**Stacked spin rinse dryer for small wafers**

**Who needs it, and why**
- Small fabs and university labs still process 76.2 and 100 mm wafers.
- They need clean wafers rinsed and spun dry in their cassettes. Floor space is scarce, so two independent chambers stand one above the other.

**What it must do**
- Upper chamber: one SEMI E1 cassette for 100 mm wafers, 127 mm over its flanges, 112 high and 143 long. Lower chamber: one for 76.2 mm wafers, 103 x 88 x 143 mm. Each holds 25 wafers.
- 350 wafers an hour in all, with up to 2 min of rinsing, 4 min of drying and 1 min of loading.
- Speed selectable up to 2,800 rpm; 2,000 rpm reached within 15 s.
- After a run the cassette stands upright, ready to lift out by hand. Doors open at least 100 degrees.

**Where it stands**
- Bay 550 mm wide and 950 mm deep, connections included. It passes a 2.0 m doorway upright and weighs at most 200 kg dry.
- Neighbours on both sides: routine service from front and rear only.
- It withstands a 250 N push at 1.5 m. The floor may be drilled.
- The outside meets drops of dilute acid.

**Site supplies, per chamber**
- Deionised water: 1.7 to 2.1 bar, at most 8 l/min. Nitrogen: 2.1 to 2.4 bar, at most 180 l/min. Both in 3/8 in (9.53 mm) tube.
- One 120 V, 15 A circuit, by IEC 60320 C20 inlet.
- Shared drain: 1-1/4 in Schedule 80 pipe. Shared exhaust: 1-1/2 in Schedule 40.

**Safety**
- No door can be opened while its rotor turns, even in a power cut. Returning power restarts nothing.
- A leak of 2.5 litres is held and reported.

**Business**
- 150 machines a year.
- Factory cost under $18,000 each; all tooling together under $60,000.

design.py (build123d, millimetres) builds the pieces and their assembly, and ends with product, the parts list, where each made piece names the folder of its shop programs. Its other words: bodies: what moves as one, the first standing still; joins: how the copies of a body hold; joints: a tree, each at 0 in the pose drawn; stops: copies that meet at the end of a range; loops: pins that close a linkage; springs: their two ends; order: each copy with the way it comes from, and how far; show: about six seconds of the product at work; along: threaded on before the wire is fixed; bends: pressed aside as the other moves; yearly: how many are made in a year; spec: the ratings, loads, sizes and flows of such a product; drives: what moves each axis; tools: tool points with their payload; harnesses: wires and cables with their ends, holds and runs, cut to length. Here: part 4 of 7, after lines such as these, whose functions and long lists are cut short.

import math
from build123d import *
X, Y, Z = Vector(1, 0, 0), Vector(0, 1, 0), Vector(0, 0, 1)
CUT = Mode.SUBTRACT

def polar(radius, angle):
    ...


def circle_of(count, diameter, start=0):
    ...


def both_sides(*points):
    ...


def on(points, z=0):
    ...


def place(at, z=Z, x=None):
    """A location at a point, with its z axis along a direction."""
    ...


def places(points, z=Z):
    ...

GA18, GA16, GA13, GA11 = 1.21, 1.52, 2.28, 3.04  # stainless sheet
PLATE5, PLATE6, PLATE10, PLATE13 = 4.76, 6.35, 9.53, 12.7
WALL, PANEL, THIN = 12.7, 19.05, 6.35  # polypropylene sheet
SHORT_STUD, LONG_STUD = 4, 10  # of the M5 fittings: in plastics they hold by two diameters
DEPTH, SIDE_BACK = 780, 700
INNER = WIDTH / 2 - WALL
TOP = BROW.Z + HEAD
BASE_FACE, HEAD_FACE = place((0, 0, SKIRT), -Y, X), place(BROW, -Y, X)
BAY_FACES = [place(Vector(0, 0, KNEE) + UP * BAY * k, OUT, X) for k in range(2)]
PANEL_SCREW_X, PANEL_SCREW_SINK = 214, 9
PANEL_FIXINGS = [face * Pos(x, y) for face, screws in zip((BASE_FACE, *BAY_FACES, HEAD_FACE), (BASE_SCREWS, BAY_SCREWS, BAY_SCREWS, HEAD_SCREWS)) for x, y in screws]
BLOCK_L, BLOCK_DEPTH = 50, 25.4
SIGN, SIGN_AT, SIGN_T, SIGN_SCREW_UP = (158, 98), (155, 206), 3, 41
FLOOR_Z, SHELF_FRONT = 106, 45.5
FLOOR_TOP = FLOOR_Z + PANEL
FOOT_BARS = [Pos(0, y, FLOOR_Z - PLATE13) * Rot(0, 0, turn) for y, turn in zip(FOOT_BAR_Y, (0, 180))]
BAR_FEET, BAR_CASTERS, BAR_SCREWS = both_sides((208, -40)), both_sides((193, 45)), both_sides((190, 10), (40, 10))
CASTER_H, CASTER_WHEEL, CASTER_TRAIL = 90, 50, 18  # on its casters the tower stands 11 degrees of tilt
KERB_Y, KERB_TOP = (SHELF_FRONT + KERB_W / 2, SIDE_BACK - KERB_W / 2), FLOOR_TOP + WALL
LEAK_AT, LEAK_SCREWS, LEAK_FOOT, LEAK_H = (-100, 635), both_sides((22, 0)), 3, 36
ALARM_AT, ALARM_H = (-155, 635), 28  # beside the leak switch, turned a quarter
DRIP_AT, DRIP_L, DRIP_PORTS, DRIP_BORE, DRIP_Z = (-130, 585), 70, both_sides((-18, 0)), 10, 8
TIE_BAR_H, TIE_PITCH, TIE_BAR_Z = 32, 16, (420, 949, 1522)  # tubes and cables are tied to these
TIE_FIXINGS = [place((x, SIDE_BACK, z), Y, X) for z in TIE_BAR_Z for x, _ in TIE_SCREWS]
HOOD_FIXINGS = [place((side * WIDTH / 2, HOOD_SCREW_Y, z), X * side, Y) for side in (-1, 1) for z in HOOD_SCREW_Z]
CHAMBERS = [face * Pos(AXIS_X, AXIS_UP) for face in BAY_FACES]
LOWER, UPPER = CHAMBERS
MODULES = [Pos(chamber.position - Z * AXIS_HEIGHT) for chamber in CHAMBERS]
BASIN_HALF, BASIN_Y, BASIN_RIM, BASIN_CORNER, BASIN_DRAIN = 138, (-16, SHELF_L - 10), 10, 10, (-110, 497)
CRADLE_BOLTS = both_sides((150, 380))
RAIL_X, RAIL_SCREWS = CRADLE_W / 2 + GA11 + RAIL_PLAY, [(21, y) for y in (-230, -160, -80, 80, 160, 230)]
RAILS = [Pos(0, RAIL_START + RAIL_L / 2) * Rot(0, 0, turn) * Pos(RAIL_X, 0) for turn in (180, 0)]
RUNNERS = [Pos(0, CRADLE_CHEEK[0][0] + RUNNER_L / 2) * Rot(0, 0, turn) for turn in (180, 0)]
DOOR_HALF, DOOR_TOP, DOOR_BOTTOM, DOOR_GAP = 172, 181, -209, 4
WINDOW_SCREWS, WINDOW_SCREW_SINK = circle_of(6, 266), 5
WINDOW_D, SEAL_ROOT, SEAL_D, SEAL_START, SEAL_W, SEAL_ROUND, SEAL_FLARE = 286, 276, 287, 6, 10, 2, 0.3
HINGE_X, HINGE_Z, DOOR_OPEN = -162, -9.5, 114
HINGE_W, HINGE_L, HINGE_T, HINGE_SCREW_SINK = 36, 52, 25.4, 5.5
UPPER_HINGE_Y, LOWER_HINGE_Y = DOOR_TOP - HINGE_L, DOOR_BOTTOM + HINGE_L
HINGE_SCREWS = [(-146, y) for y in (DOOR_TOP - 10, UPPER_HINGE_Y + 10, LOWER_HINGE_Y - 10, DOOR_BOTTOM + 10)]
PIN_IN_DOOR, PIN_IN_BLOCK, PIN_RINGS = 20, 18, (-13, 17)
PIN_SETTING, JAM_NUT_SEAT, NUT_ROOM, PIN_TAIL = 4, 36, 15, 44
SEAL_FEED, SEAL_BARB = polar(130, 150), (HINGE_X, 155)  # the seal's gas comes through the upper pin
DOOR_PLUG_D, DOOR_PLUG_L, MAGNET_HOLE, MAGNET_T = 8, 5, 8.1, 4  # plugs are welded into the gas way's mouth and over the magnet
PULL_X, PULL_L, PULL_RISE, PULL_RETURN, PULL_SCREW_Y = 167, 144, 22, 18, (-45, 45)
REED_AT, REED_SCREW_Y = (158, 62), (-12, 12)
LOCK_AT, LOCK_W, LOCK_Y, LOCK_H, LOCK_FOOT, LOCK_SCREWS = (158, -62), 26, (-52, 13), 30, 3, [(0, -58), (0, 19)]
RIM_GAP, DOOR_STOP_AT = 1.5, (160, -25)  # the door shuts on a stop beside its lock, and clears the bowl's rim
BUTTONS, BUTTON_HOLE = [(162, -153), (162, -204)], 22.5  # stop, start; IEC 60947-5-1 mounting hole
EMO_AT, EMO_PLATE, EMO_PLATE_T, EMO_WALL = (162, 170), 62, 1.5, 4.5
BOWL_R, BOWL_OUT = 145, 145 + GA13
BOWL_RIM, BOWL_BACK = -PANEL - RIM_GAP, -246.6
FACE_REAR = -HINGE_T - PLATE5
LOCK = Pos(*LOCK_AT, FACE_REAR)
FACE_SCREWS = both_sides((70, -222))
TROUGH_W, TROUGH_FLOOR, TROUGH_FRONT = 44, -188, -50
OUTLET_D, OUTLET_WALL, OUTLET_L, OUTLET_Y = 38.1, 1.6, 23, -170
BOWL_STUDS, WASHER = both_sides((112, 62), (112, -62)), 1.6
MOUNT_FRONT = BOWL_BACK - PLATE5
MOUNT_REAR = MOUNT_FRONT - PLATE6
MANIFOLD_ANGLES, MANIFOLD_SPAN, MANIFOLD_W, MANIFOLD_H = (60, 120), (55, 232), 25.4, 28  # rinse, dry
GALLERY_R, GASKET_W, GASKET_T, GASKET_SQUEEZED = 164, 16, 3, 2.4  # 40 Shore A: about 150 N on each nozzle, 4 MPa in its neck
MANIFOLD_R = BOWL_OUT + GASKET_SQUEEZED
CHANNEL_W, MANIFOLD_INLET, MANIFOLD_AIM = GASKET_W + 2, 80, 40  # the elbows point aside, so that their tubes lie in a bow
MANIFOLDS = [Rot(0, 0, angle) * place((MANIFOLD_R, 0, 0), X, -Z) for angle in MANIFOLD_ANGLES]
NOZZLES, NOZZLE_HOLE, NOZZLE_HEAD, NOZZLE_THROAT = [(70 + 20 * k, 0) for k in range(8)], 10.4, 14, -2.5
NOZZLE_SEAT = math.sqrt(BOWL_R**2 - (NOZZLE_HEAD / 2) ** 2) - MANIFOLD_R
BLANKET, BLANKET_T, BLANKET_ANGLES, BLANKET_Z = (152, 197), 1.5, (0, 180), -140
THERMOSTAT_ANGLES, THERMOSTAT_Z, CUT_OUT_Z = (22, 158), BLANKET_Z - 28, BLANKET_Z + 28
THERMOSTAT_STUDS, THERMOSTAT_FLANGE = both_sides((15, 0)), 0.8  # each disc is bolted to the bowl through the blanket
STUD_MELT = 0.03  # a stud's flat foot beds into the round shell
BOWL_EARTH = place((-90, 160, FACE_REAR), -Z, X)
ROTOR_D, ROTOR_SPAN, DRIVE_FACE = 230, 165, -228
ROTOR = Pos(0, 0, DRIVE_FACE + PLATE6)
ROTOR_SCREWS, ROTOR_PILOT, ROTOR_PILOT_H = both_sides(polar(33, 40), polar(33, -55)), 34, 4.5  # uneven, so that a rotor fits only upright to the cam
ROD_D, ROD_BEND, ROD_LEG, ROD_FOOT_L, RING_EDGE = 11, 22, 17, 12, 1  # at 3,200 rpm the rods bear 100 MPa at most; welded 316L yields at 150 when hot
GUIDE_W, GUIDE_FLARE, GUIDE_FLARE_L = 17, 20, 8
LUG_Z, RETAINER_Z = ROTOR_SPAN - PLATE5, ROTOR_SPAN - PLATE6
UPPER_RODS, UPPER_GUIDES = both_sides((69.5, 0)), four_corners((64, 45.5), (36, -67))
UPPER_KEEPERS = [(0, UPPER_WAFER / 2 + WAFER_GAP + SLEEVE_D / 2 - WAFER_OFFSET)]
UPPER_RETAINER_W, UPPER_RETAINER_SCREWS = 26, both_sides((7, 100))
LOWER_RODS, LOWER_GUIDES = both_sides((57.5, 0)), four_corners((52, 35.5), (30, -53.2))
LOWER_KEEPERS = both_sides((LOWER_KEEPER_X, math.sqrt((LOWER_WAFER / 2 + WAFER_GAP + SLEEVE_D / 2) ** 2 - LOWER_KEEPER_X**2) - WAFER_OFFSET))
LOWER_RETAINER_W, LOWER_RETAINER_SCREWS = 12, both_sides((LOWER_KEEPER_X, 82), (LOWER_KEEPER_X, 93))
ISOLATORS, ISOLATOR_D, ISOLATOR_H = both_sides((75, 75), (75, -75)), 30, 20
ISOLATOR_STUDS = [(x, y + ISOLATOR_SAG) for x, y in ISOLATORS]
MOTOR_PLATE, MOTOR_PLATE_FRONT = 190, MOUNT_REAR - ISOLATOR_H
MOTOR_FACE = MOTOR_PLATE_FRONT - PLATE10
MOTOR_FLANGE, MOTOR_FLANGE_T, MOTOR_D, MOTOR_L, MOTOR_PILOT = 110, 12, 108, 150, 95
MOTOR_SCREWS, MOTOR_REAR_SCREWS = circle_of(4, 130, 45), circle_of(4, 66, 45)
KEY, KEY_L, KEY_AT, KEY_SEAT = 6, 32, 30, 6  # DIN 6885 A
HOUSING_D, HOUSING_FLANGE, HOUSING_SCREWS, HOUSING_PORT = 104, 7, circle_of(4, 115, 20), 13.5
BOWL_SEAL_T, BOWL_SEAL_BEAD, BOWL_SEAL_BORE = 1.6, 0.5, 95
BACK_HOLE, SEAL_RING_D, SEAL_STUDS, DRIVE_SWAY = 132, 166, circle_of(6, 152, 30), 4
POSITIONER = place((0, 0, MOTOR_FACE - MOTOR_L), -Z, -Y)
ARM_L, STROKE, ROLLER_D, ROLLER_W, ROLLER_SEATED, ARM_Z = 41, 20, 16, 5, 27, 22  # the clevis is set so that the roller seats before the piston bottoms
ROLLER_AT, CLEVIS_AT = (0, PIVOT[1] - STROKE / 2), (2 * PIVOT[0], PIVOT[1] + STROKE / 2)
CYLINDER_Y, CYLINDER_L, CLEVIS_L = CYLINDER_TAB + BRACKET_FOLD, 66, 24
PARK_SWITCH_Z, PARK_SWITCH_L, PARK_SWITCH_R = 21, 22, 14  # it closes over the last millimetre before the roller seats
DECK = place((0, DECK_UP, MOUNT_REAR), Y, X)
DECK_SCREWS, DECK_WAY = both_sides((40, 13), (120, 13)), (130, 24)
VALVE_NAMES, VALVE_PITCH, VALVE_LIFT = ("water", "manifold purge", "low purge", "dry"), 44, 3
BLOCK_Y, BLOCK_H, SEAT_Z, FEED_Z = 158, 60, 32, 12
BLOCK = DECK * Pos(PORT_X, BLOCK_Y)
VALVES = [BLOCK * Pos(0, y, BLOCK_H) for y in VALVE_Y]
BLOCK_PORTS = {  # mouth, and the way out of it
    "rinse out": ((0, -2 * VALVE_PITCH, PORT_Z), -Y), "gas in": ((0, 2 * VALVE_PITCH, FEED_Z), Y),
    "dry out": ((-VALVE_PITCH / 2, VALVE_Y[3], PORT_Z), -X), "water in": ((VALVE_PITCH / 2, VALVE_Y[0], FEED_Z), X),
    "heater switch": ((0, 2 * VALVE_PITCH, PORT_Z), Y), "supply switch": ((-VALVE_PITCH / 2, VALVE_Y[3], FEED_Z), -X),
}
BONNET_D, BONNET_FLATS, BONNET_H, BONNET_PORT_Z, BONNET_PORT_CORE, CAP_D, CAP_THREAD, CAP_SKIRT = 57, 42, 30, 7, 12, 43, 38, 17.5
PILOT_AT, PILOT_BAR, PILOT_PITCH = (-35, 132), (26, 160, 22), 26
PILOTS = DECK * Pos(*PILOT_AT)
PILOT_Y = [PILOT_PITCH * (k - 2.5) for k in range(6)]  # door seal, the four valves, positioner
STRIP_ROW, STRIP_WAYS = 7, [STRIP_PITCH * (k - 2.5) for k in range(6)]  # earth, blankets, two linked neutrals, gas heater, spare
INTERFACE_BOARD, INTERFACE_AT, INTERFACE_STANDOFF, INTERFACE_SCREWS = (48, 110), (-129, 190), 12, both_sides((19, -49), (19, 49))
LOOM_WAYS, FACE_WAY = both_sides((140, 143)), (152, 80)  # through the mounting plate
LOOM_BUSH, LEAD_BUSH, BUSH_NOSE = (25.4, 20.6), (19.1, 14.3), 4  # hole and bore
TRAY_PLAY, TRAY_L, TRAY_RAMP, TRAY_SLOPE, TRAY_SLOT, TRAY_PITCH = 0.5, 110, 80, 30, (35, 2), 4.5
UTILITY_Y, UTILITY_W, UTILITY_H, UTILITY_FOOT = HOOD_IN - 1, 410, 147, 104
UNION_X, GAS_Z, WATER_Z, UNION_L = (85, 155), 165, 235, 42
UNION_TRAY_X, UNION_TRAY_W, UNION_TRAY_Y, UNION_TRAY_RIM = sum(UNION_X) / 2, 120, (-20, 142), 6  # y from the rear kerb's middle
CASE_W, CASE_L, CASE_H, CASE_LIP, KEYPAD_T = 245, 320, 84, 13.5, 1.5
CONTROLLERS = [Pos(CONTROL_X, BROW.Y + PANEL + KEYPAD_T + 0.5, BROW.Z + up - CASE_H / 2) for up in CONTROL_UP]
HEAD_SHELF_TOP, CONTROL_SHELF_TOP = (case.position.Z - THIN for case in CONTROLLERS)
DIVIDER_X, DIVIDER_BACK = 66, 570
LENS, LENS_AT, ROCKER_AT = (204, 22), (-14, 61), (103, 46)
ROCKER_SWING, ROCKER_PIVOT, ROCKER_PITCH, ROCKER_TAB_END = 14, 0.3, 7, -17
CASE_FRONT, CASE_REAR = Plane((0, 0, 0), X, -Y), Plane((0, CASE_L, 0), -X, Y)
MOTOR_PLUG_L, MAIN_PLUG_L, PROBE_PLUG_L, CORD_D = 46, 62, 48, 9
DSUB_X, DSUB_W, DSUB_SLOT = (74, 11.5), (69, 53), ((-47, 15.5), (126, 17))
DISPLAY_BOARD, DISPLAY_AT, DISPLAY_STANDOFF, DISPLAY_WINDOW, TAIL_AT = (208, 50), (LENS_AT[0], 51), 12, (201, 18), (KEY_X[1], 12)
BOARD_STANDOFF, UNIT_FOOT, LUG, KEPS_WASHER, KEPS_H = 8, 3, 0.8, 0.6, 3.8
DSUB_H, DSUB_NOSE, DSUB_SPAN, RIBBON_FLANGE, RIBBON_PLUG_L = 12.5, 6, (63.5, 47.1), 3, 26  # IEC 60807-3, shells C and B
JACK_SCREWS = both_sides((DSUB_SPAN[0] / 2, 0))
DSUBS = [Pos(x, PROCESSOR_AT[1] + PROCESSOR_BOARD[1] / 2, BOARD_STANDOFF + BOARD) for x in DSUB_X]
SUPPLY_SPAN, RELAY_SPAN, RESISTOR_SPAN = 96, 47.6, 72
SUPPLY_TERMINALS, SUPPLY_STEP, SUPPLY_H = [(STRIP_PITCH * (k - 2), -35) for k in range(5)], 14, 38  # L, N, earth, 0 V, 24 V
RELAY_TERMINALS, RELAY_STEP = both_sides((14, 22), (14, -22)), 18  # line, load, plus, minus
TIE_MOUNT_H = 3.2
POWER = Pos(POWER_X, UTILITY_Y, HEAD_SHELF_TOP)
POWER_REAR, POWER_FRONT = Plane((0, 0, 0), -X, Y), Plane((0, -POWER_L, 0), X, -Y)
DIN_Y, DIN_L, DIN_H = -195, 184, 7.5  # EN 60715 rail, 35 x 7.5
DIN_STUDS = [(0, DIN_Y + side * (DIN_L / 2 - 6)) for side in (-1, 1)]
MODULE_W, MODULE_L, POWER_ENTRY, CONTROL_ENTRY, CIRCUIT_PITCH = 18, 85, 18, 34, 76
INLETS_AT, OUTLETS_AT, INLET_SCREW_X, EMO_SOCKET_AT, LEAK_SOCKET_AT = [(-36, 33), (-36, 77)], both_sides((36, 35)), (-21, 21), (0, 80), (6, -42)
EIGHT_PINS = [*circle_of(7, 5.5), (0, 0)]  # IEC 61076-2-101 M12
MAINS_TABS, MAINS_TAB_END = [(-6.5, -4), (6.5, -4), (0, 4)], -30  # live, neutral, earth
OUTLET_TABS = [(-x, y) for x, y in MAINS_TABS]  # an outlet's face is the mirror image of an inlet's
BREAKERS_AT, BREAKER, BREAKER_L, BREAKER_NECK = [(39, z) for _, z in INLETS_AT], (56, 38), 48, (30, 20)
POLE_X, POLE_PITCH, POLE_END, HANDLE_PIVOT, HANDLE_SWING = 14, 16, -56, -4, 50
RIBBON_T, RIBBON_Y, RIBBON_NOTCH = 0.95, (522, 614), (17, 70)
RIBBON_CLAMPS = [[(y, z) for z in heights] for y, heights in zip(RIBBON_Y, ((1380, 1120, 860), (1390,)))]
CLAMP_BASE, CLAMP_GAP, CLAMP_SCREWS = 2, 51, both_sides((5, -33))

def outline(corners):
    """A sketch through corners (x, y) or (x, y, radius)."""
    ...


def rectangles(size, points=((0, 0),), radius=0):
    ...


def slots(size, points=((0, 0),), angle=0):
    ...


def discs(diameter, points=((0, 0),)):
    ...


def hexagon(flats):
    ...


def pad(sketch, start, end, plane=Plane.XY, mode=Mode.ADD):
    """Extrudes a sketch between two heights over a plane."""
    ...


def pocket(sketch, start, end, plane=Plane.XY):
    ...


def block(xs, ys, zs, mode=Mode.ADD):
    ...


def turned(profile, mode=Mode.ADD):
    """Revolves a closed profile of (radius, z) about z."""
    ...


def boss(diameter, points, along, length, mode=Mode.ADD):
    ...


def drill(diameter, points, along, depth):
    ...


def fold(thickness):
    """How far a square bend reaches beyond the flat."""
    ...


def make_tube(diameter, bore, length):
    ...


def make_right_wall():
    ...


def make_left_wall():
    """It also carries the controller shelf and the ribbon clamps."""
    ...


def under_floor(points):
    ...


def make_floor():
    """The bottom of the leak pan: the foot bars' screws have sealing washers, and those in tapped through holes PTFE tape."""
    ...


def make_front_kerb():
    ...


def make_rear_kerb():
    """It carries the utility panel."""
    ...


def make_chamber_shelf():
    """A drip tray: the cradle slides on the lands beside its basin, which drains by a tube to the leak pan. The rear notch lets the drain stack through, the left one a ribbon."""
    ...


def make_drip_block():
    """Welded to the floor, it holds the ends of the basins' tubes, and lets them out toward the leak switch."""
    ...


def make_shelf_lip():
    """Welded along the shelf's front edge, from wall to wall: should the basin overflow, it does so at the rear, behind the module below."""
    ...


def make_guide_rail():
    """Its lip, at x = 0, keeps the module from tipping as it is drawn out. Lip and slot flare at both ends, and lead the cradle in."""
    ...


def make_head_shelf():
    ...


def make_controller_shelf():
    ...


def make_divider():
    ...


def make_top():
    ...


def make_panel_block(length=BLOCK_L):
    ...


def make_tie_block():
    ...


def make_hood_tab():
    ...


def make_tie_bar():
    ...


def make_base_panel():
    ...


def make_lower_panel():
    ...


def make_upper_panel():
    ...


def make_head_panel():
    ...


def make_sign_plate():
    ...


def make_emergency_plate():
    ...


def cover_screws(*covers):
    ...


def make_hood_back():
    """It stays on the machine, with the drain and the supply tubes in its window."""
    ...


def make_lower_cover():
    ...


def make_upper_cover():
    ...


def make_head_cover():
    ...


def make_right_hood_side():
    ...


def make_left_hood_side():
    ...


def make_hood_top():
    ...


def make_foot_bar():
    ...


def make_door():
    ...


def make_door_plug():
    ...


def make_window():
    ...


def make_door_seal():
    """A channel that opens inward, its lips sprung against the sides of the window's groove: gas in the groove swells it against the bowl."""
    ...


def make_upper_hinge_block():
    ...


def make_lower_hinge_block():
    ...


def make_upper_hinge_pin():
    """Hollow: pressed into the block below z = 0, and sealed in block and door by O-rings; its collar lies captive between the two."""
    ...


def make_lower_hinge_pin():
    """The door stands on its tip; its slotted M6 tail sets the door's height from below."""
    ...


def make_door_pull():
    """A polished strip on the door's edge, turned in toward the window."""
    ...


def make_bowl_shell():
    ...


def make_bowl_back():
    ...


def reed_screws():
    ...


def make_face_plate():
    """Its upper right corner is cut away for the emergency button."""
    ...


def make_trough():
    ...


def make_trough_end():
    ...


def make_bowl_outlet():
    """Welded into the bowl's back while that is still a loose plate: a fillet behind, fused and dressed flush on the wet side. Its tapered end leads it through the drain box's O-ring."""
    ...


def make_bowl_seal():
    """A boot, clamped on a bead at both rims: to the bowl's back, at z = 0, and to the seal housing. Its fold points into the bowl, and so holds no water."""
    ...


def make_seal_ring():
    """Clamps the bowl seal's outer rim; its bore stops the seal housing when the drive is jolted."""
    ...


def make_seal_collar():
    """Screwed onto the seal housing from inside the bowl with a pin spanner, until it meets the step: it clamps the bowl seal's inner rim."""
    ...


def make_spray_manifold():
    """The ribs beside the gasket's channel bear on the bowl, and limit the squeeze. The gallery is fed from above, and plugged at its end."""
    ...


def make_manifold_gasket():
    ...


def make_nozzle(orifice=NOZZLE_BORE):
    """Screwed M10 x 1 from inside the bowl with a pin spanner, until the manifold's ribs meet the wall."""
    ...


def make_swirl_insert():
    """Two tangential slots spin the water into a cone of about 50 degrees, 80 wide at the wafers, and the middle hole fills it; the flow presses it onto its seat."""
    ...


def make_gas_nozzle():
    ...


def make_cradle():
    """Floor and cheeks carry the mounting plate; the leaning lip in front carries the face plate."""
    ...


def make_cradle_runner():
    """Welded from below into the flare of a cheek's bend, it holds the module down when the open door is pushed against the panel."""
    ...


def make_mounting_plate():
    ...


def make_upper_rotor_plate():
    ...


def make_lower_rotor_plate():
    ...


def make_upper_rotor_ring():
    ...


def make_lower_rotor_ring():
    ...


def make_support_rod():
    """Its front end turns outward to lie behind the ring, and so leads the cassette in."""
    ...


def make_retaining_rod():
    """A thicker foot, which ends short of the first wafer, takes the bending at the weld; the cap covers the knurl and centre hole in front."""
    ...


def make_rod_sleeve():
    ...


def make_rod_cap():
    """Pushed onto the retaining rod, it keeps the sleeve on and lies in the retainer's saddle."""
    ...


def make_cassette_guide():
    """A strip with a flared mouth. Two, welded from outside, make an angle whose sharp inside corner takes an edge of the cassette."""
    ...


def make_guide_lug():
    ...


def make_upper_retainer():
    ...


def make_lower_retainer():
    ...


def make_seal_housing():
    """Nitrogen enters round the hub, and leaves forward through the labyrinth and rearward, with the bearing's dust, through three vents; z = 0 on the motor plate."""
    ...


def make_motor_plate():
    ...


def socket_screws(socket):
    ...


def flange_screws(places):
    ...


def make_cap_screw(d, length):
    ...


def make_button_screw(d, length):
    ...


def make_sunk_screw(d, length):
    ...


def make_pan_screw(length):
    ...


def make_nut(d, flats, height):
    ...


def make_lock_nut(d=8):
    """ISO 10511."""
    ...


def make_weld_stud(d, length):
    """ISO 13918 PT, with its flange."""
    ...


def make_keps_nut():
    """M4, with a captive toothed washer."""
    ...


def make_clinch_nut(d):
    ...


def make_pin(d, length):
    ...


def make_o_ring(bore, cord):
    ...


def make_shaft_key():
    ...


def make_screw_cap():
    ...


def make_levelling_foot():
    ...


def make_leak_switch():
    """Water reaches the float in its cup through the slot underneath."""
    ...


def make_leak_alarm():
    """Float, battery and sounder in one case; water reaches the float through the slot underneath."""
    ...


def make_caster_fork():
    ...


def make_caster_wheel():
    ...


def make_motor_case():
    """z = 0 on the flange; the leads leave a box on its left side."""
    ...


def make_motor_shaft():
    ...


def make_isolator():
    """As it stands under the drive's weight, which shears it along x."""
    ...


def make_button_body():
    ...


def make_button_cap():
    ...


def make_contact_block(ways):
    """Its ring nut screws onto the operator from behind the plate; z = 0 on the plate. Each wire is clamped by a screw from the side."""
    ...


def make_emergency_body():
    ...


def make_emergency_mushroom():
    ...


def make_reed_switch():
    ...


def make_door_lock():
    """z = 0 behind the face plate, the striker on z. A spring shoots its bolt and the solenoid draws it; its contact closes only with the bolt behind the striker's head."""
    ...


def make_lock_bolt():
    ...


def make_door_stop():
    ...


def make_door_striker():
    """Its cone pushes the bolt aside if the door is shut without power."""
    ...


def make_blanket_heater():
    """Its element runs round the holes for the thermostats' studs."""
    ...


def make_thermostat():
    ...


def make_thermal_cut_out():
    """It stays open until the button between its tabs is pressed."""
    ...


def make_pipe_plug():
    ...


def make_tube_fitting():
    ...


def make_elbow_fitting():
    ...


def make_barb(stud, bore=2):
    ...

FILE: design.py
def make_rocker_switch():
    """A sprung barb at each end catches behind the chassis. Its tabs: line, load, and the lamp's neutral."""
    catch = -KEYPAD_T - GA18
    with BuildPart() as part:
        pad(rectangles((19, 12.7)), -11, 0)
        pad(rectangles((21, 15), radius=1), 0, 2)
        pocket(rectangles((17.6, 10.4)), -1.5, 2)
        for side in (-1, 1):
            block((side * 7.8, side * 9.5), (-3, 3), (-10, 0), CUT)
            pad(outline([(side * x, z) for x, z in ((8.7, -10), (9.5, -10), (9.5, -6), (10.1, catch), (8.7, catch))][::side]), -2.5, 2.5, Plane.XZ)
        drill(2.5, [(0, -6, ROCKER_PIVOT)], Y, 12)
        pad(rectangles((0.8, 4.8), [(ROCKER_PITCH * k, 0) for k in (-1, 0, 1)]), ROCKER_TAB_END, -11)
    return part.part


def make_rocker():
    with BuildPart() as part:
        pad(outline([(-8, -0.5), (8, -0.5), (8, 4), (0, 3), (-8, 4)]), -5, 5, Plane.XZ)
        boss(2.4, [(0, -5.9, 0)], Y, 11.8)
    return part.part


def unit_base(width, span):
    """The base of a bought unit, with a hole at each end."""
    pad(rectangles((width, span + 11), radius=2), 0, UNIT_FOOT)
    pocket(discs(4.5, [(0, -span / 2), (0, span / 2)]), 0, UNIT_FOOT)


def make_control_supply():
    """Its barrier terminals stand on a step before the vented cover."""
    half, end, row = 31, SUPPLY_SPAN / 2 - 7, SUPPLY_TERMINALS[0][1]
    with BuildPart() as part:
        unit_base(2 * half, SUPPLY_SPAN)
        block((-half, half), (-end, end), (UNIT_FOOT, SUPPLY_STEP))
        block((-half, half), (row + 6, end), (SUPPLY_STEP, SUPPLY_H))
        pad(rectangles((1.2, 12), [(x, row) for x in STRIP_WAYS]), SUPPLY_STEP, SUPPLY_STEP + 7)
        pad(discs(6, SUPPLY_TERMINALS), SUPPLY_STEP, SUPPLY_STEP + 3)
        pocket(slots((44, 3), [(0, 7 * k) for k in range(-1, 6)]), SUPPLY_H - 1, SUPPLY_H)
    return part.part


def make_heater_relay():
    with BuildPart() as part:
        unit_base(44.5, RELAY_SPAN)
        pad(rectangles((44.5, RELAY_SPAN + 11), radius=2), UNIT_FOOT, RELAY_STEP)
        pad(rectangles((44.5, 30)), RELAY_STEP, 23)
        pocket(slots((24, 13), [(0, side * (RELAY_SPAN / 2 + 5.5)) for side in (-1, 1)], 90), UNIT_FOOT, RELAY_STEP)
        pad(discs(7, RELAY_TERMINALS), RELAY_STEP, RELAY_STEP + 3.5)
    return part.part


def make_brake_resistor():
    with BuildPart() as part:
        unit_base(21, RESISTOR_SPAN)
        pad(rectangles((21, RESISTOR_SPAN - 14)), UNIT_FOOT, 20)
        pocket(rectangles((2, RESISTOR_SPAN), both_sides((2, 0), (6, 0))), 17, 20)
    return part.part


def make_tie_mount():
    """The tie passes under its bridge, across x."""
    with BuildPart() as part:
        pad(rectangles((12.5, 12.5), radius=1), 0, 1)
        block((-3, 3), (-2, 2), (1, TIE_MOUNT_H))
        block((-1.7, 1.7), (-2, 2), (1, TIE_MOUNT_H - 0.9), CUT)
    return part.part


def make_ribbon_clamp():
    """The ribbon slides in sideways under its sprung arm, and runs along x."""
    half, under = CLAMP_GAP / 2, CLAMP_BASE + RIBBON_T
    with BuildPart() as part:
        pad(rectangles((19, CLAMP_GAP + 16), [(0, -4)], 1.5), 0, CLAMP_BASE)
        pocket(discs(3.4, CLAMP_SCREWS), 0, CLAMP_BASE)
        pad(outline([(-half - 3, CLAMP_BASE), (-half, CLAMP_BASE), (-half, under), (half - 1, under), (half + 2, under + 1.5), (half + 2, under + 2), (-half - 3, under + 2, 2)]), -5, 5, Plane.YZ)
    return part.part


def make_square_socket(socket):
    """A circular plastic receptacle; its tapped flange lies inside the wall, below z = 0."""
    _, barrel, square = socket
    with BuildPart() as part:
        pad(rectangles((square + 7, square + 7), radius=3), -4, 0)
        pad(discs(barrel), -14, 13)
        pocket(discs(barrel - 5), 3, 13)
        pocket(discs(3, socket_screws(((0, 0), barrel, square))), -4, 0)
    return part.part


def make_round_socket():
    with BuildPart() as part:
        turned([(0, -14), (10, -14), (10, 0), (14.5, 0), (14.5, 2), (13, 3), (9.5, 3), (9.5, 13), (7, 13), (7, 4), (0, 4)])
    return part.part


def make_round_plug(barrel, length):
    """Fluted coupling ring, ribbed shell and cable clamp; z = 0 is the socket's flange."""
    ring, shell = barrel / 2 + 3, barrel / 2 + 1
    with BuildPart() as part:
        turned([(barrel / 2, 5), (ring, 5), (ring, 19), (shell - 1, 19), (shell - 1, 22), (shell, 22), (shell, length - 14), (shell - 3, length - 10), (shell - 3, length - 7), (shell - 1, length - 7), (shell - 1, length), (0, length), (0, 13), (barrel / 2, 13)])
        pocket(discs(2.4, circle_of(16, 2 * ring + 1)), 5, 19)
        pad(discs(2, circle_of(8, 2 * shell, 22.5)), 22, 32)
    return part.part


def make_motor_plug():
    """Knurled coupling ring, plain barrel and knurled gland nut; z = 0 on the wall."""
    barrel, ring, nut = 9.5, 12.5, MOTOR_PLUG_L - 14
    with BuildPart() as part:
        turned([(barrel, 5), (ring, 5), (ring, 15), (10, 15), (10, nut), (ring, nut), (ring, MOTOR_PLUG_L, 3), (0, MOTOR_PLUG_L), (0, 13), (barrel, 13)])
        for start, end in ((5, 15), (nut, nut + 9)):
            pocket(discs(1.2, circle_of(24, 2 * ring + 0.4, 7.5)), start, end)
    return part.part


def make_dsub_socket(width, span):
    """Right-angled, on the board's rear edge at y = 0, with a tapped post at each end."""
    posts = [(side * span / 2, DSUB_NOSE, DSUB_H / 2) for side in (-1, 1)]
    with BuildPart() as part:
        block((-width / 2, width / 2), (-12, 0), (0, DSUB_H))
        pad(rectangles((width - 14.5, 8), [(0, DSUB_H / 2)], 2.5), -DSUB_NOSE, 0, Plane.XZ)
        boss(5, posts, -Y, DSUB_NOSE)
        drill(3, posts, -Y, DSUB_NOSE)
    return part.part


def make_ribbon_plug():
    """An insulation-displacement D-sub 37 with its strain relief; z = 0 on the socket's flange."""
    width = DSUB_W[0]
    with BuildPart() as part:
        pad(rectangles((width - 13, 9.5), radius=3.2), 0.5, DSUB_NOSE)
        pocket(rectangles((width - 14.5, 8), radius=2.5), 0, DSUB_NOSE)
        pad(rectangles((width, DSUB_H), radius=1), DSUB_NOSE, DSUB_NOSE + RIBBON_FLANGE)
        pad(rectangles((width - 13, 11), radius=1), DSUB_NOSE + RIBBON_FLANGE, RIBBON_PLUG_L - 5)
        pad(rectangles((width - 13, 7), radius=1), RIBBON_PLUG_L - 5, RIBBON_PLUG_L)
        pocket(discs(3.2, JACK_SCREWS), DSUB_NOSE, DSUB_NOSE + RIBBON_FLANGE)
    return part.part


def make_snap_bush(hole, bore, sheet, head=1.6):
    """The barb on its slit skirt catches behind the sheet."""
    skirt, inside, tip = hole / 2, hole / 2 - 1, -sheet - BUSH_NOSE
    with BuildPart() as part:
        turned([(inside, tip), (skirt - 0.2, tip), (skirt + 0.4, -sheet), (skirt, -sheet), (skirt, 0), (skirt + 1.5, 0), (skirt + 1.5, head, 0.8), (bore / 2, head), (bore / 2, 0), (inside, 0)])
        for size in ((hole + 1, 1.5), (1.5, hole + 1)):
            pocket(rectangles(size), tip, 0)
    return part.part


def make_din_rail():
    half = [(13.5, 0), (13.5, DIN_H - 1), (17.5, DIN_H - 1), (17.5, DIN_H), (12.5, DIN_H), (12.5, 1)]
    with BuildPart() as part:
        pad(outline(half + [(-x, z) for x, z in reversed(half)]), -DIN_L / 2, DIN_L / 2, Plane.XZ)
        pocket(discs(4.5, [(x, y - DIN_Y) for x, y in DIN_STUDS]), 0, 1)
    return part.part


def make_rail_unit(height, *entries):
    """A DIN 43880 housing, clipped over the rail's top at z = 0; at each height of entries, two wires go in at either end."""
    half, width = MODULE_L / 2, MODULE_W
    with BuildPart() as part:
        block((-half, half), (-width / 2, width / 2), (-4, 44))
        block((-22.5, 22.5), (-width / 2, width / 2), (44, height))
        block((-17.5, 17.5), (-width / 2, width / 2), (-4, 0), CUT)
        pocket(discs(6, both_sides((half - 8, width / 4), (half - 8, -width / 4))), 40, 44)
        for side in (-1, 1):
            pocket(rectangles((5, 6), both_sides(*[(width / 4, z) for z in entries])), side * half, side * (half - 10), Plane.YZ)
    return part.part


def mains_connector(tabs):
    pad(rectangles((51, 32), radius=5), 0, 3)
    pad(rectangles((31.6, 23.6), radius=2), -22, 0)
    pad(rectangles((6.3, 0.8), tabs), MAINS_TAB_END, -22)
    pocket(discs(3.4, [(x, 0) for x in INLET_SCREW_X]), 0, 3)


def make_mains_inlet():
    """IEC 60320 C20."""
    with BuildPart() as part:
        mains_connector(MAINS_TABS)
        pocket(rectangles((29, 21), radius=2), -17, 3)
        pad(rectangles((5, 2), MAINS_TABS), -17, -2)
    return part.part


def make_mains_outlet():
    """IEC 60320 C19."""
    with BuildPart() as part:
        mains_connector(OUTLET_TABS)
        pocket(rectangles((5.5, 2.5), OUTLET_TABS), -15, 3)
    return part.part


def make_panel_socket(pins):
    """IEC 61076-2-101 M12, A-coded, on an M16 panel thread."""
    with BuildPart() as part:
        pad(discs(16), -12, 0)
        pad(hexagon(19), 0, 4)
        pad(discs(14), 4, 12)
        pocket(discs(1.2, circle_of(4, 5, 45)) if pins == 4 else discs(0.9, EIGHT_PINS), 4, 12)
    return part.part


def make_breaker():
    """z = 0 inside the wall. Its neck stands out through it, with a hole for a padlock across the handle's way."""
    with BuildPart() as part:
        pad(rectangles(BREAKER, radius=2), -BREAKER_L, 0)
        pad(rectangles(BREAKER_NECK, radius=2), 0, 17)
        pocket(rectangles((BREAKER_NECK[0], 12.2)), 3, 17)
        pocket(rectangles((16, 12.2)), HANDLE_PIVOT - 6, 3)
        drill(5, [(0, -BREAKER_NECK[1] / 2, 12)], Y, BREAKER_NECK[1])
        drill(3.1, [(0, -8, HANDLE_PIVOT)], Y, 16)
        pocket(discs(3, flange_screws([(0, 0)])), -6, 0)
        pad(rectangles((6.3, 0.8), both_sides((POLE_X, -POLE_PITCH / 2), (POLE_X, POLE_PITCH / 2))), POLE_END, -BREAKER_L)
    return part.part


def make_breaker_handle():
    with BuildPart() as part:
        boss(10, [(0, -6, 0)], Y, 12)
        boss(3, [(0, -7.9, 0)], Y, 15.8)
        pad(rectangles((5, 12), radius=1), 0, 27)
    return part.part


# ---- Places that the assembly and the product share
def each(frames, spots):
    return [frame * spot for frame in frames for spot in spots]


def at(points, z=0, way=Z):
    return places(on(points, z), way)


def port(name, x=None):
    return BLOCK * place(*BLOCK_PORTS[name], x)


WHEELS = each(each(FOOT_BARS, at(BAR_CASTERS)), [place((0, CASTER_TRAIL, CASTER_WHEEL / 2 - CASTER_H), X)])
EMO = UPPER * Pos(*EMO_AT)
BASIN_PORT = place((*BASIN_DRAIN, -PANEL), -Z, X)
DRIP_BLOCK = Pos(*DRIP_AT, FLOOR_TOP)
DRIP_FITTINGS = each([DRIP_BLOCK], at(DRIP_PORTS, BLOCK_DEPTH))
LOWER_ROTOR, UPPER_ROTOR = LOWER * ROTOR, UPPER * ROTOR
RODS = [rotor * Pos(x, y) * Rot(0, 0, math.degrees(math.atan2(y, x))) for rotor, rods in ((LOWER_ROTOR, LOWER_RODS), (UPPER_ROTOR, UPPER_RODS)) for x, y in rods]
GUIDES = each([LOWER_ROTOR], LOWER_GUIDES) + each([UPPER_ROTOR], UPPER_GUIDES)
GUIDE_STRIPS = [corner * spot for k, corner in enumerate(GUIDES) for spot in (Pos(GA13 * (1 - k % 2) - GUIDE_W / 2, 0), Pos(0, GA13 * (k % 2) - GUIDE_W / 2) * Rot(0, 0, -90))]
KEEPERS = each([LOWER_ROTOR], at(LOWER_KEEPERS)) + each([UPPER_ROTOR], at(UPPER_KEEPERS))
UPPER_PIN, LOWER_PIN = place((HINGE_X, UPPER_HINGE_Y, HINGE_Z), -Y), place((HINGE_X, LOWER_HINGE_Y, HINGE_Z), Y)
POSITIONERS, DECKS, ALL_VALVES = each(CHAMBERS, [POSITIONER]), each(CHAMBERS, [DECK]), each(CHAMBERS, VALVES)
CYLINDER = POSITIONER * place((CLEVIS_AT[0], CYLINDER_Y, ARM_Z), Y, X)
PARK_SWITCH = CYLINDER * Pos(0, 0, PARK_SWITCH_Z) * Rot(0, 0, 180)
MANIFOLD_PORTS = [manifold * Pos(MANIFOLD_INLET, 0, MANIFOLD_H) * Rot(0, 0, side * MANIFOLD_AIM) for manifold, side in zip(MANIFOLDS, (1, -1))]
WATER_PORT, DRY_PORT = port("water in", Y), port("dry out", Vector(0, *polar(1, 125)))
TRAY = place((0, TROUGH_FLOOR, BOWL_BACK + polar(TRAY_RAMP, TRAY_SLOPE)[0] + polar(fold(GA18), TRAY_SLOPE)[1]), Y, X)
BONNET_PORT = place((-BONNET_FLATS / 2, 0, BONNET_PORT_Z), -X)
PILOT_PORTS = [PILOTS * place((PILOT_BAR[0] / 2, y, PILOT_BAR[2] - 5), X) for y in PILOT_Y]
FEED_PORTS = [BLOCK * place((-VALVE_PITCH / 2, 0, FEED_Z), -X), PILOTS * place((PILOT_BAR[0] / 2, BLOCK_Y - PILOT_AT[1], FEED_Z), X)]
BLEED_PORT = PILOTS * place((0, -PILOT_BAR[1] / 2, FEED_Z), -Y)
LABYRINTH_PORT = place((HOUSING_D / 2 - 1, 0, MOTOR_PLATE_FRONT + HOUSING_PORT), X)
SEAL_PORT, CYLINDER_PORT = place((*SEAL_BARB, -HINGE_T), -Z), CYLINDER * Pos(0, 0, CYLINDER_L)
INTERFACES = each(DECKS, [Pos(*INTERFACE_AT, INTERFACE_STANDOFF - GA13)])
UNIONS = [place((x, UTILITY_Y, z), Y) for z in (GAS_Z, WATER_Z) for x in UNION_X]
FRONTS, REARS = each(CONTROLLERS, [CASE_FRONT.location]), each(CONTROLLERS, [CASE_REAR.location])
DISPLAYS = each(FRONTS, [place((*DISPLAY_AT, -DISPLAY_STANDOFF), -Z, -X)])
POWER_SWITCHES = each(FRONTS, [Pos(*ROCKER_AT, KEYPAD_T) * Rot(0, 0, 90)])
ROCKERS = each(POWER_SWITCHES, [Pos(0, 0, ROCKER_PIVOT) * Rot(0, ROCKER_SWING / 2, 0)])
RIBBON_PLUG = DSUBS[0] * place((0, 0, DSUB_H / 2), Y, X)
CLAMPS = [[place((-INNER, y, z), X, Z) for y, z in spots] for spots in RIBBON_CLAMPS]
POWER_WALL, POWER_FACE = POWER * POWER_REAR.location, POWER * POWER_FRONT.location
EMO_SOCKET = POWER_FACE * Pos(*EMO_SOCKET_AT)
LEAK_SOCKET, LEAK_SWITCH = POWER * place((*LEAK_SOCKET_AT, 0), -Z, Y), Pos(*LEAK_AT, FLOOR_TOP)
LEAK_ALARM, UNION_TRAY = Pos(*ALARM_AT, FLOOR_TOP) * Rot(0, 0, 90), Pos(UNION_TRAY_X, KERB_Y[1], KERB_TOP)
BREAKERS = each([POWER_WALL], at(BREAKERS_AT, -GA16))
HANDLES = each(BREAKERS, [Pos(0, 0, HANDLE_PIVOT) * Rot(0, HANDLE_SWING / 2, 0)])


def on_wall(fixings, depth):
    """Places for the blocks behind screws, each turned toward its side wall."""
    return [fixing * Pos(0, 0, -depth) * Rot(0, 0, 180 * (fixing.position.X < 0)) for fixing in fixings]


def on_blankets(*depths):
    return [Rot(0, 0, angle) * place((BOWL_OUT + BLANKET_T, 0, z), X, Z) for angle in THERMOSTAT_ANGLES for z in depths]


def copies(shape, frames, *spots):
    """One copy at each spot in each frame."""
    return [location * shape for location in each(frames, spots or [Location()])]


if __name__ == "__main__":
    barb, long_barb, elbow, pan_screw, small_ring = make_barb(SHORT_STUD), make_barb(LONG_STUD), make_elbow_fitting(), make_pan_screw(6), make_o_ring(5.5, 1.5)
    washer, small_nut, earth_nut, stud, tie_mount = make_tube(16, 8.4, WASHER), make_nut(4, 7, 3.2), make_keps_nut(), make_pin(4, 12), make_tie_mount()
    assembly = Compound(children=[
        place((-INNER, 0, 0), X, Y) * make_left_wall(),  # Left wall-1
        place((INNER, 0, 0), X, Y) * make_right_wall(),  # Right wall-1
        Pos(0, 0, FLOOR_Z) * make_floor(),  # Floor-1
        Pos(0, KERB_Y[0], FLOOR_TOP) * make_front_kerb(),  # Front kerb-1
        Pos(0, KERB_Y[1], FLOOR_TOP) * make_rear_kerb(),  # Rear kerb-1
        LEAK_SWITCH * make_leak_switch(),  # Leak switch-1
        *copies(make_button_screw(4, 12), [LEAK_SWITCH], *at(LEAK_SCREWS, LEAK_FOOT)),  # Leak switch screw
        LEAK_ALARM * make_leak_alarm(),  # Leak alarm-1
        *copies(make_button_screw(4, 12), [LEAK_ALARM], *at(LEAK_SCREWS, LEAK_FOOT)),  # Leak alarm screw
        *copies(make_chamber_shelf(), MODULES),  # Chamber shelf
        *copies(make_shelf_lip(), MODULES),  # Shelf lip
        *copies(make_tube_fitting(), MODULES, BASIN_PORT),  # Basin fitting
        DRIP_BLOCK * make_drip_block(),  # Drip block-1
        *copies(make_tube_fitting(), DRIP_FITTINGS),  # Drip fitting
        *copies(make_guide_rail(), MODULES, *RAILS),  # Guide rail
        *copies(make_button_screw(6, 25), each(MODULES, RAILS), *at(RAIL_SCREWS, WALL)),  # Rail screw
        Pos(0, 0, HEAD_SHELF_TOP) * make_head_shelf(),  # Head shelf-1
        Pos(0, 0, CONTROL_SHELF_TOP) * make_controller_shelf(),  # Controller shelf-1
        place((DIVIDER_X, 0, HEAD_SHELF_TOP), X, Y) * make_divider(),  # Divider-1
        Pos(0, 0, TOP) * make_top(),  # Top-1
        *copies(make_panel_block(), on_wall(PANEL_FIXINGS, PANEL)),  # Panel block
        *copies(make_tie_block(), on_wall(TIE_FIXINGS, THIN)),  # Tie block
        *copies(make_hood_tab(), HOOD_FIXINGS, Pos(0, 0, -WALL)),  # Hood tab
        *copies(make_tie_bar(), [place((0, SIDE_BACK, z), -Y, X) for z in TIE_BAR_Z]),  # Tie bar
        *copies(make_button_screw(6, 25), TIE_FIXINGS),  # Tie bar screw
        *copies(make_ribbon_clamp(), sum(CLAMPS, [])),  # Ribbon clamp
        *copies(make_pan_screw(8), sum(CLAMPS, []), *at(CLAMP_SCREWS, CLAMP_BASE)),  # Ribbon clamp screw
        BASE_FACE * make_base_panel(),  # Base panel-1
        BAY_FACES[0] * make_lower_panel(),  # Lower panel-1
        BAY_FACES[1] * make_upper_panel(),  # Upper panel-1
        HEAD_FACE * make_head_panel(),  # Head panel-1
        *copies(make_button_screw(6, 30), PANEL_FIXINGS, Pos(0, 0, -PANEL_SCREW_SINK)),  # Panel screw
        *copies(make_screw_cap(), PANEL_FIXINGS),  # Screw cap
        HEAD_FACE * Pos(*SIGN_AT) * make_sign_plate(),  # Sign plate-1
        HEAD_FACE * Pos(*SIGN_AT) * Pos(0, SIGN_SCREW_UP, SIGN_T) * make_pan_screw(10),  # Sign screw-1
        place((0, DEPTH, 0), -Y, X) * make_hood_back(),  # Hood back-1
        place((-INNER, 0, 0), X, Y) * make_left_hood_side(),  # Left hood side-1
        place((INNER, 0, 0), X, Y) * make_right_hood_side(),  # Right hood side-1
        Pos(0, 0, TOP) * make_hood_top(),  # Hood top-1
        place((0, DEPTH, 0), -Y, X) * make_lower_cover(),  # Lower cover-1
        place((0, DEPTH, 0), -Y, X) * make_upper_cover(),  # Upper cover-1
        place((0, DEPTH, 0), -Y, X) * make_head_cover(),  # Head cover-1
        *copies(make_button_screw(5, 20), places([(x, DEPTH, z) for x, z in cover_screws(1, 2, 3)], Y)),  # Cover screw
        *copies(make_button_screw(6, 25), HOOD_FIXINGS),  # Hood screw
        *copies(make_foot_bar(), FOOT_BARS),  # Foot bar
        *copies(washer, FOOT_BARS, *at(BAR_SCREWS, PLATE13 + PANEL)),  # Foot bar washer
        *copies(make_cap_screw(8, 30), FOOT_BARS, *at(BAR_SCREWS, PLATE13 + PANEL + WASHER)),  # Foot bar screw
        *copies(make_levelling_foot(), on_wall(at(under_floor(BAR_FEET)), 0)),  # Levelling foot
        *copies(make_nut(12, 18, 6), FOOT_BARS, *at(BAR_FEET, 0, -Z)),  # Foot nut
        *copies(make_caster_fork(), FOOT_BARS, *at(BAR_CASTERS)),  # Caster fork
        *copies(make_caster_wheel(), WHEELS),  # Caster wheel
        EMO * Rot(0, 0, 45) * make_emergency_plate(),  # Emergency plate-1
        EMO * Pos(0, 0, EMO_PLATE_T) * make_emergency_body(),  # Emergency body-1
        EMO * Pos(0, 0, EMO_PLATE_T) * make_emergency_mushroom(),  # Emergency mushroom-1
        EMO * Pos(0, 0, -EMO_WALL) * make_contact_block(4),  # Emergency contacts-1

        *copies(make_cradle(), MODULES),  # Cradle
        *copies(make_cradle_runner(), MODULES, *RUNNERS),  # Cradle runner
        *copies(make_mounting_plate(), CHAMBERS, Pos(0, 0, MOUNT_FRONT)),  # Mounting plate
        *copies(make_clinch_nut(6), CHAMBERS, *at(FACE_SCREWS, FACE_REAR - GA11, -Z)),  # Cradle nut
        *copies(washer, MODULES, *at(CRADLE_BOLTS, GA11)),  # Cradle washer
        *copies(make_cap_screw(8, 40), MODULES, *at(CRADLE_BOLTS, GA11 + WASHER)),  # Cradle bolt
        *copies(washer, MODULES, *at(CRADLE_BOLTS, -PANEL, -Z)),  # Shelf washer
        *copies(make_lock_nut(), MODULES, *at(CRADLE_BOLTS, -PANEL - WASHER, -Z)),  # Shelf nut
        *copies(make_snap_bush(*LOOM_BUSH, PLATE6), CHAMBERS, *at(LOOM_WAYS, MOUNT_REAR, -Z)),  # Loom bush
        *copies(make_snap_bush(*LEAD_BUSH, PLATE6), CHAMBERS, place((*FACE_WAY, MOUNT_REAR), -Z)),  # Lead bush
        *copies(make_snap_bush(*LEAD_BUSH, GA13), DECKS, Pos(*DECK_WAY)),  # Deck bush
        *copies(make_bowl_shell(), CHAMBERS),  # Bowl shell
        *copies(make_bowl_back(), CHAMBERS, Pos(0, 0, BOWL_BACK)),  # Bowl back

        *copies(make_face_plate(), CHAMBERS, Pos(0, 0, -HINGE_T)),  # Face plate
        *copies(make_trough(), CHAMBERS),  # Trough
        *copies(make_trough_end(), CHAMBERS, Pos(0, 0, TROUGH_FRONT)),  # Trough end
        *copies(make_bowl_outlet(), CHAMBERS, Pos(0, OUTLET_Y, BOWL_BACK - OUTLET_L)),  # Bowl outlet
        *copies(make_weld_stud(8, 20), CHAMBERS, *at(BOWL_STUDS, MOUNT_FRONT, -Z)),  # Bowl stud
        *copies(washer, CHAMBERS, *at(BOWL_STUDS, MOUNT_REAR, -Z)),  # Bowl washer
        *copies(make_lock_nut(), CHAMBERS, *at(BOWL_STUDS, MOUNT_REAR - WASHER, -Z)),  # Bowl nut
        *copies(stud, CHAMBERS, BOWL_EARTH),  # Bowl earth stud
        *copies(earth_nut, CHAMBERS, BOWL_EARTH * Pos(0, 0, LUG)),  # Bowl earth nut
        *copies(make_weld_stud(4, 12), CHAMBERS, *at(SEAL_STUDS, MOUNT_FRONT, -Z)),  # Seal stud
        *copies(make_bowl_seal(), CHAMBERS, Pos(0, 0, MOUNT_FRONT)),  # Bowl seal
        *copies(make_seal_ring(), CHAMBERS, Pos(0, 0, MOUNT_FRONT - BOWL_SEAL_T - PLATE5)),  # Seal ring
        *copies(make_lock_nut(4), CHAMBERS, *at(SEAL_STUDS, MOUNT_FRONT - BOWL_SEAL_T - PLATE5, -Z)),  # Seal nut
        *copies(make_button_screw(6, 12), CHAMBERS, *at(FACE_SCREWS, -HINGE_T)),  # Face screw
        *copies(make_spray_manifold(), CHAMBERS, *MANIFOLDS),  # Spray manifold
        *copies(make_manifold_gasket(), each(CHAMBERS, MANIFOLDS), Pos(0, 0, -GASKET_T)),  # Manifold gasket
        *copies(make_nozzle(), each(CHAMBERS, MANIFOLDS[:1]), *at(NOZZLES, NOZZLE_SEAT)),  # Nozzle
        *copies(make_swirl_insert(), each(CHAMBERS, MANIFOLDS[:1]), *at(NOZZLES, NOZZLE_SEAT)),  # Swirl insert
        *copies(make_gas_nozzle(), each(CHAMBERS, MANIFOLDS[1:]), *at(NOZZLES, NOZZLE_SEAT)),  # Gas nozzle
        *copies(elbow, CHAMBERS, *MANIFOLD_PORTS),  # Manifold elbow
        *copies(make_pipe_plug(), each(CHAMBERS, MANIFOLDS), place((MANIFOLD_SPAN[1], 0, GALLERY_R - MANIFOLD_R), X, Y)),  # Manifold plug
        *copies(make_blanket_heater(), CHAMBERS, *[Pos(0, 0, BLANKET_Z) * Rot(0, angle, 0) for angle in BLANKET_ANGLES]),  # Blanket heater
        *copies(make_thermostat(), CHAMBERS, *on_blankets(THERMOSTAT_Z)),  # Thermostat
        *copies(make_thermal_cut_out(), CHAMBERS, *on_blankets(CUT_OUT_Z)),  # Thermal cut-out
        *copies(make_weld_stud(4, 8), each(CHAMBERS, on_blankets(THERMOSTAT_Z, CUT_OUT_Z)), *at(THERMOSTAT_STUDS, -BLANKET_T - STUD_MELT)),  # Thermostat stud
        *copies(earth_nut, each(CHAMBERS, on_blankets(THERMOSTAT_Z, CUT_OUT_Z)), *at(THERMOSTAT_STUDS, THERMOSTAT_FLANGE)),  # Thermostat nut
        *copies(make_reed_switch(), CHAMBERS, Pos(*REED_AT, FACE_REAR)),  # Door switch
        *copies(make_pan_screw(8), CHAMBERS, *at(reed_screws(), FACE_REAR - 3, -Z)),  # Door switch screw
        *copies(make_door_lock(), CHAMBERS, LOCK),  # Door lock
        *copies(make_lock_bolt(), CHAMBERS, LOCK),  # Lock bolt
        *copies(make_button_screw(4, 8), each(CHAMBERS, [LOCK]), *at(LOCK_SCREWS, -LOCK_FOOT, -Z)),  # Door lock screw
        *copies(make_door_stop(), CHAMBERS, Pos(*DOOR_STOP_AT, -HINGE_T)),  # Door stop
        *copies(make_button_body(), CHAMBERS, Pos(*BUTTONS[0], -HINGE_T)),  # Stop body
        *copies(make_button_cap(), CHAMBERS, Pos(*BUTTONS[0], -HINGE_T)),  # Stop button
        *copies(make_button_body(), CHAMBERS, Pos(*BUTTONS[1], -HINGE_T)),  # Start body
        *copies(make_button_cap(), CHAMBERS, Pos(*BUTTONS[1], -HINGE_T)),  # Start button
        *copies(make_contact_block(2), CHAMBERS, Pos(*BUTTONS[0], FACE_REAR)),  # Button contacts
        *copies(make_contact_block(4), CHAMBERS, Pos(*BUTTONS[1], FACE_REAR)),  # Start contacts

        *copies(make_door(), CHAMBERS),  # Door
        *copies(make_window(), CHAMBERS, Pos(0, 0, -PANEL)),  # Window
        *copies(make_door_seal(), CHAMBERS, Pos(0, 0, -PANEL - SEAL_START)),  # Door seal
        *copies(make_cap_screw(4, 25), CHAMBERS, *at(WINDOW_SCREWS, -WINDOW_SCREW_SINK)),  # Window screw
        *copies(small_ring, CHAMBERS, Pos(*SEAL_FEED, 0.6 - PANEL)),  # Window O-ring
        *copies(make_door_plug(), CHAMBERS, place((-DOOR_HALF, SEAL_FEED[1], HINGE_Z), X), Pos(*REED_AT, -PANEL)),  # Door plug
        *copies(make_pin(8, MAGNET_T), CHAMBERS, Pos(*REED_AT, DOOR_PLUG_L - PANEL)),  # Door magnet
        *copies(make_door_striker(), CHAMBERS, Pos(*LOCK_AT, -PANEL)),  # Door striker
        *copies(make_door_pull(), CHAMBERS, Pos(PULL_X, 0)),  # Door pull
        *copies(make_button_screw(4, 12), CHAMBERS, *places([(PULL_X + GA16, y, HINGE_Z) for y in PULL_SCREW_Y], X)),  # Pull screw
        *copies(make_upper_hinge_block(), CHAMBERS),  # Upper hinge block
        *copies(make_lower_hinge_block(), CHAMBERS),  # Lower hinge block
        *copies(make_upper_hinge_pin(), CHAMBERS, UPPER_PIN),  # Upper hinge pin
        *copies(small_ring, CHAMBERS, *[UPPER_PIN * Pos(0, 0, z) for z in PIN_RINGS]),  # Hinge O-ring
        *copies(make_lower_hinge_pin(), CHAMBERS, LOWER_PIN),  # Lower hinge pin
        *copies(make_nut(6, 10, 3.2), CHAMBERS, LOWER_PIN * place((0, 0, -JAM_NUT_SEAT), -Z)),  # Jam nut
        *copies(make_cap_screw(5, 25), CHAMBERS, *at(HINGE_SCREWS, -HINGE_SCREW_SINK)),  # Hinge screw
        *copies(long_barb, CHAMBERS, SEAL_PORT),  # Seal barb

        LOWER_ROTOR * make_lower_rotor_plate(),  # Lower rotor plate-1
        UPPER_ROTOR * make_upper_rotor_plate(),  # Upper rotor plate-1
        LOWER_ROTOR * Pos(0, 0, ROTOR_SPAN) * make_lower_rotor_ring(),  # Lower rotor ring-1
        UPPER_ROTOR * Pos(0, 0, ROTOR_SPAN) * make_upper_rotor_ring(),  # Upper rotor ring-1
        *copies(make_support_rod(), RODS),  # Support rod
        *copies(make_cassette_guide(), GUIDE_STRIPS),  # Cassette guide
        *copies(make_guide_lug(), GUIDES, Pos(0, 0, LUG_Z)),  # Guide lug
        *copies(make_retaining_rod(), KEEPERS),  # Retaining rod
        *copies(make_rod_sleeve(), KEEPERS, Pos(0, 0, ROD_FOOT_L)),  # Rod sleeve
        *copies(make_rod_cap(), KEEPERS, Pos(0, 0, ROTOR_SPAN)),  # Rod cap
        *copies(make_lower_retainer(), KEEPERS[:2], Pos(0, 0, RETAINER_Z)),  # Lower retainer
        KEEPERS[2] * Pos(0, 0, RETAINER_Z) * make_upper_retainer(),  # Upper retainer-1
        *copies(make_sunk_screw(4, 12), each([LOWER_ROTOR], at(LOWER_RETAINER_SCREWS)) + each([UPPER_ROTOR], at(UPPER_RETAINER_SCREWS)), Pos(0, 0, ROTOR_SPAN + PLATE6)),  # Retainer screw
        *copies(make_button_screw(6, 16), [LOWER_ROTOR, UPPER_ROTOR], *at(ROTOR_SCREWS)),  # Rotor screw

        *copies(make_motor_case(), CHAMBERS, Pos(0, 0, MOTOR_FACE)),  # Motor case
        *copies(make_motor_shaft(), CHAMBERS, Pos(0, 0, MOTOR_FACE)),  # Motor shaft
        *copies(make_motor_plate(), CHAMBERS, Pos(0, 0, MOTOR_PLATE_FRONT)),  # Motor plate
        *copies(make_cap_screw(8, 20), CHAMBERS, *at(MOTOR_SCREWS, MOTOR_FACE - MOTOR_FLANGE_T, -Z)),  # Motor screw
        *copies(make_isolator(), CHAMBERS, *[place(spot, -Z, -Y) for spot in on(ISOLATOR_STUDS, MOUNT_REAR)]),  # Motor mount
        *copies(make_cap_screw(8, 16), CHAMBERS, *at(ISOLATORS, MOTOR_FACE, -Z)),  # Mount screw
        *copies(make_seal_housing(), CHAMBERS, Pos(0, 0, MOTOR_PLATE_FRONT)),  # Seal housing
        *copies(make_seal_collar(), CHAMBERS, Pos(0, 0, MOUNT_FRONT)),  # Seal collar
        *copies(make_cap_screw(5, 16), CHAMBERS, *at(HOUSING_SCREWS, MOTOR_PLATE_FRONT + HOUSING_FLANGE)),  # Housing screw
        *copies(long_barb, CHAMBERS, LABYRINTH_PORT),  # Labyrinth barb
        *copies(make_shaft_key(), CHAMBERS, place((0, KEY_SEAT, MOTOR_FACE + KEY_AT), Y, Z)),  # Shaft key
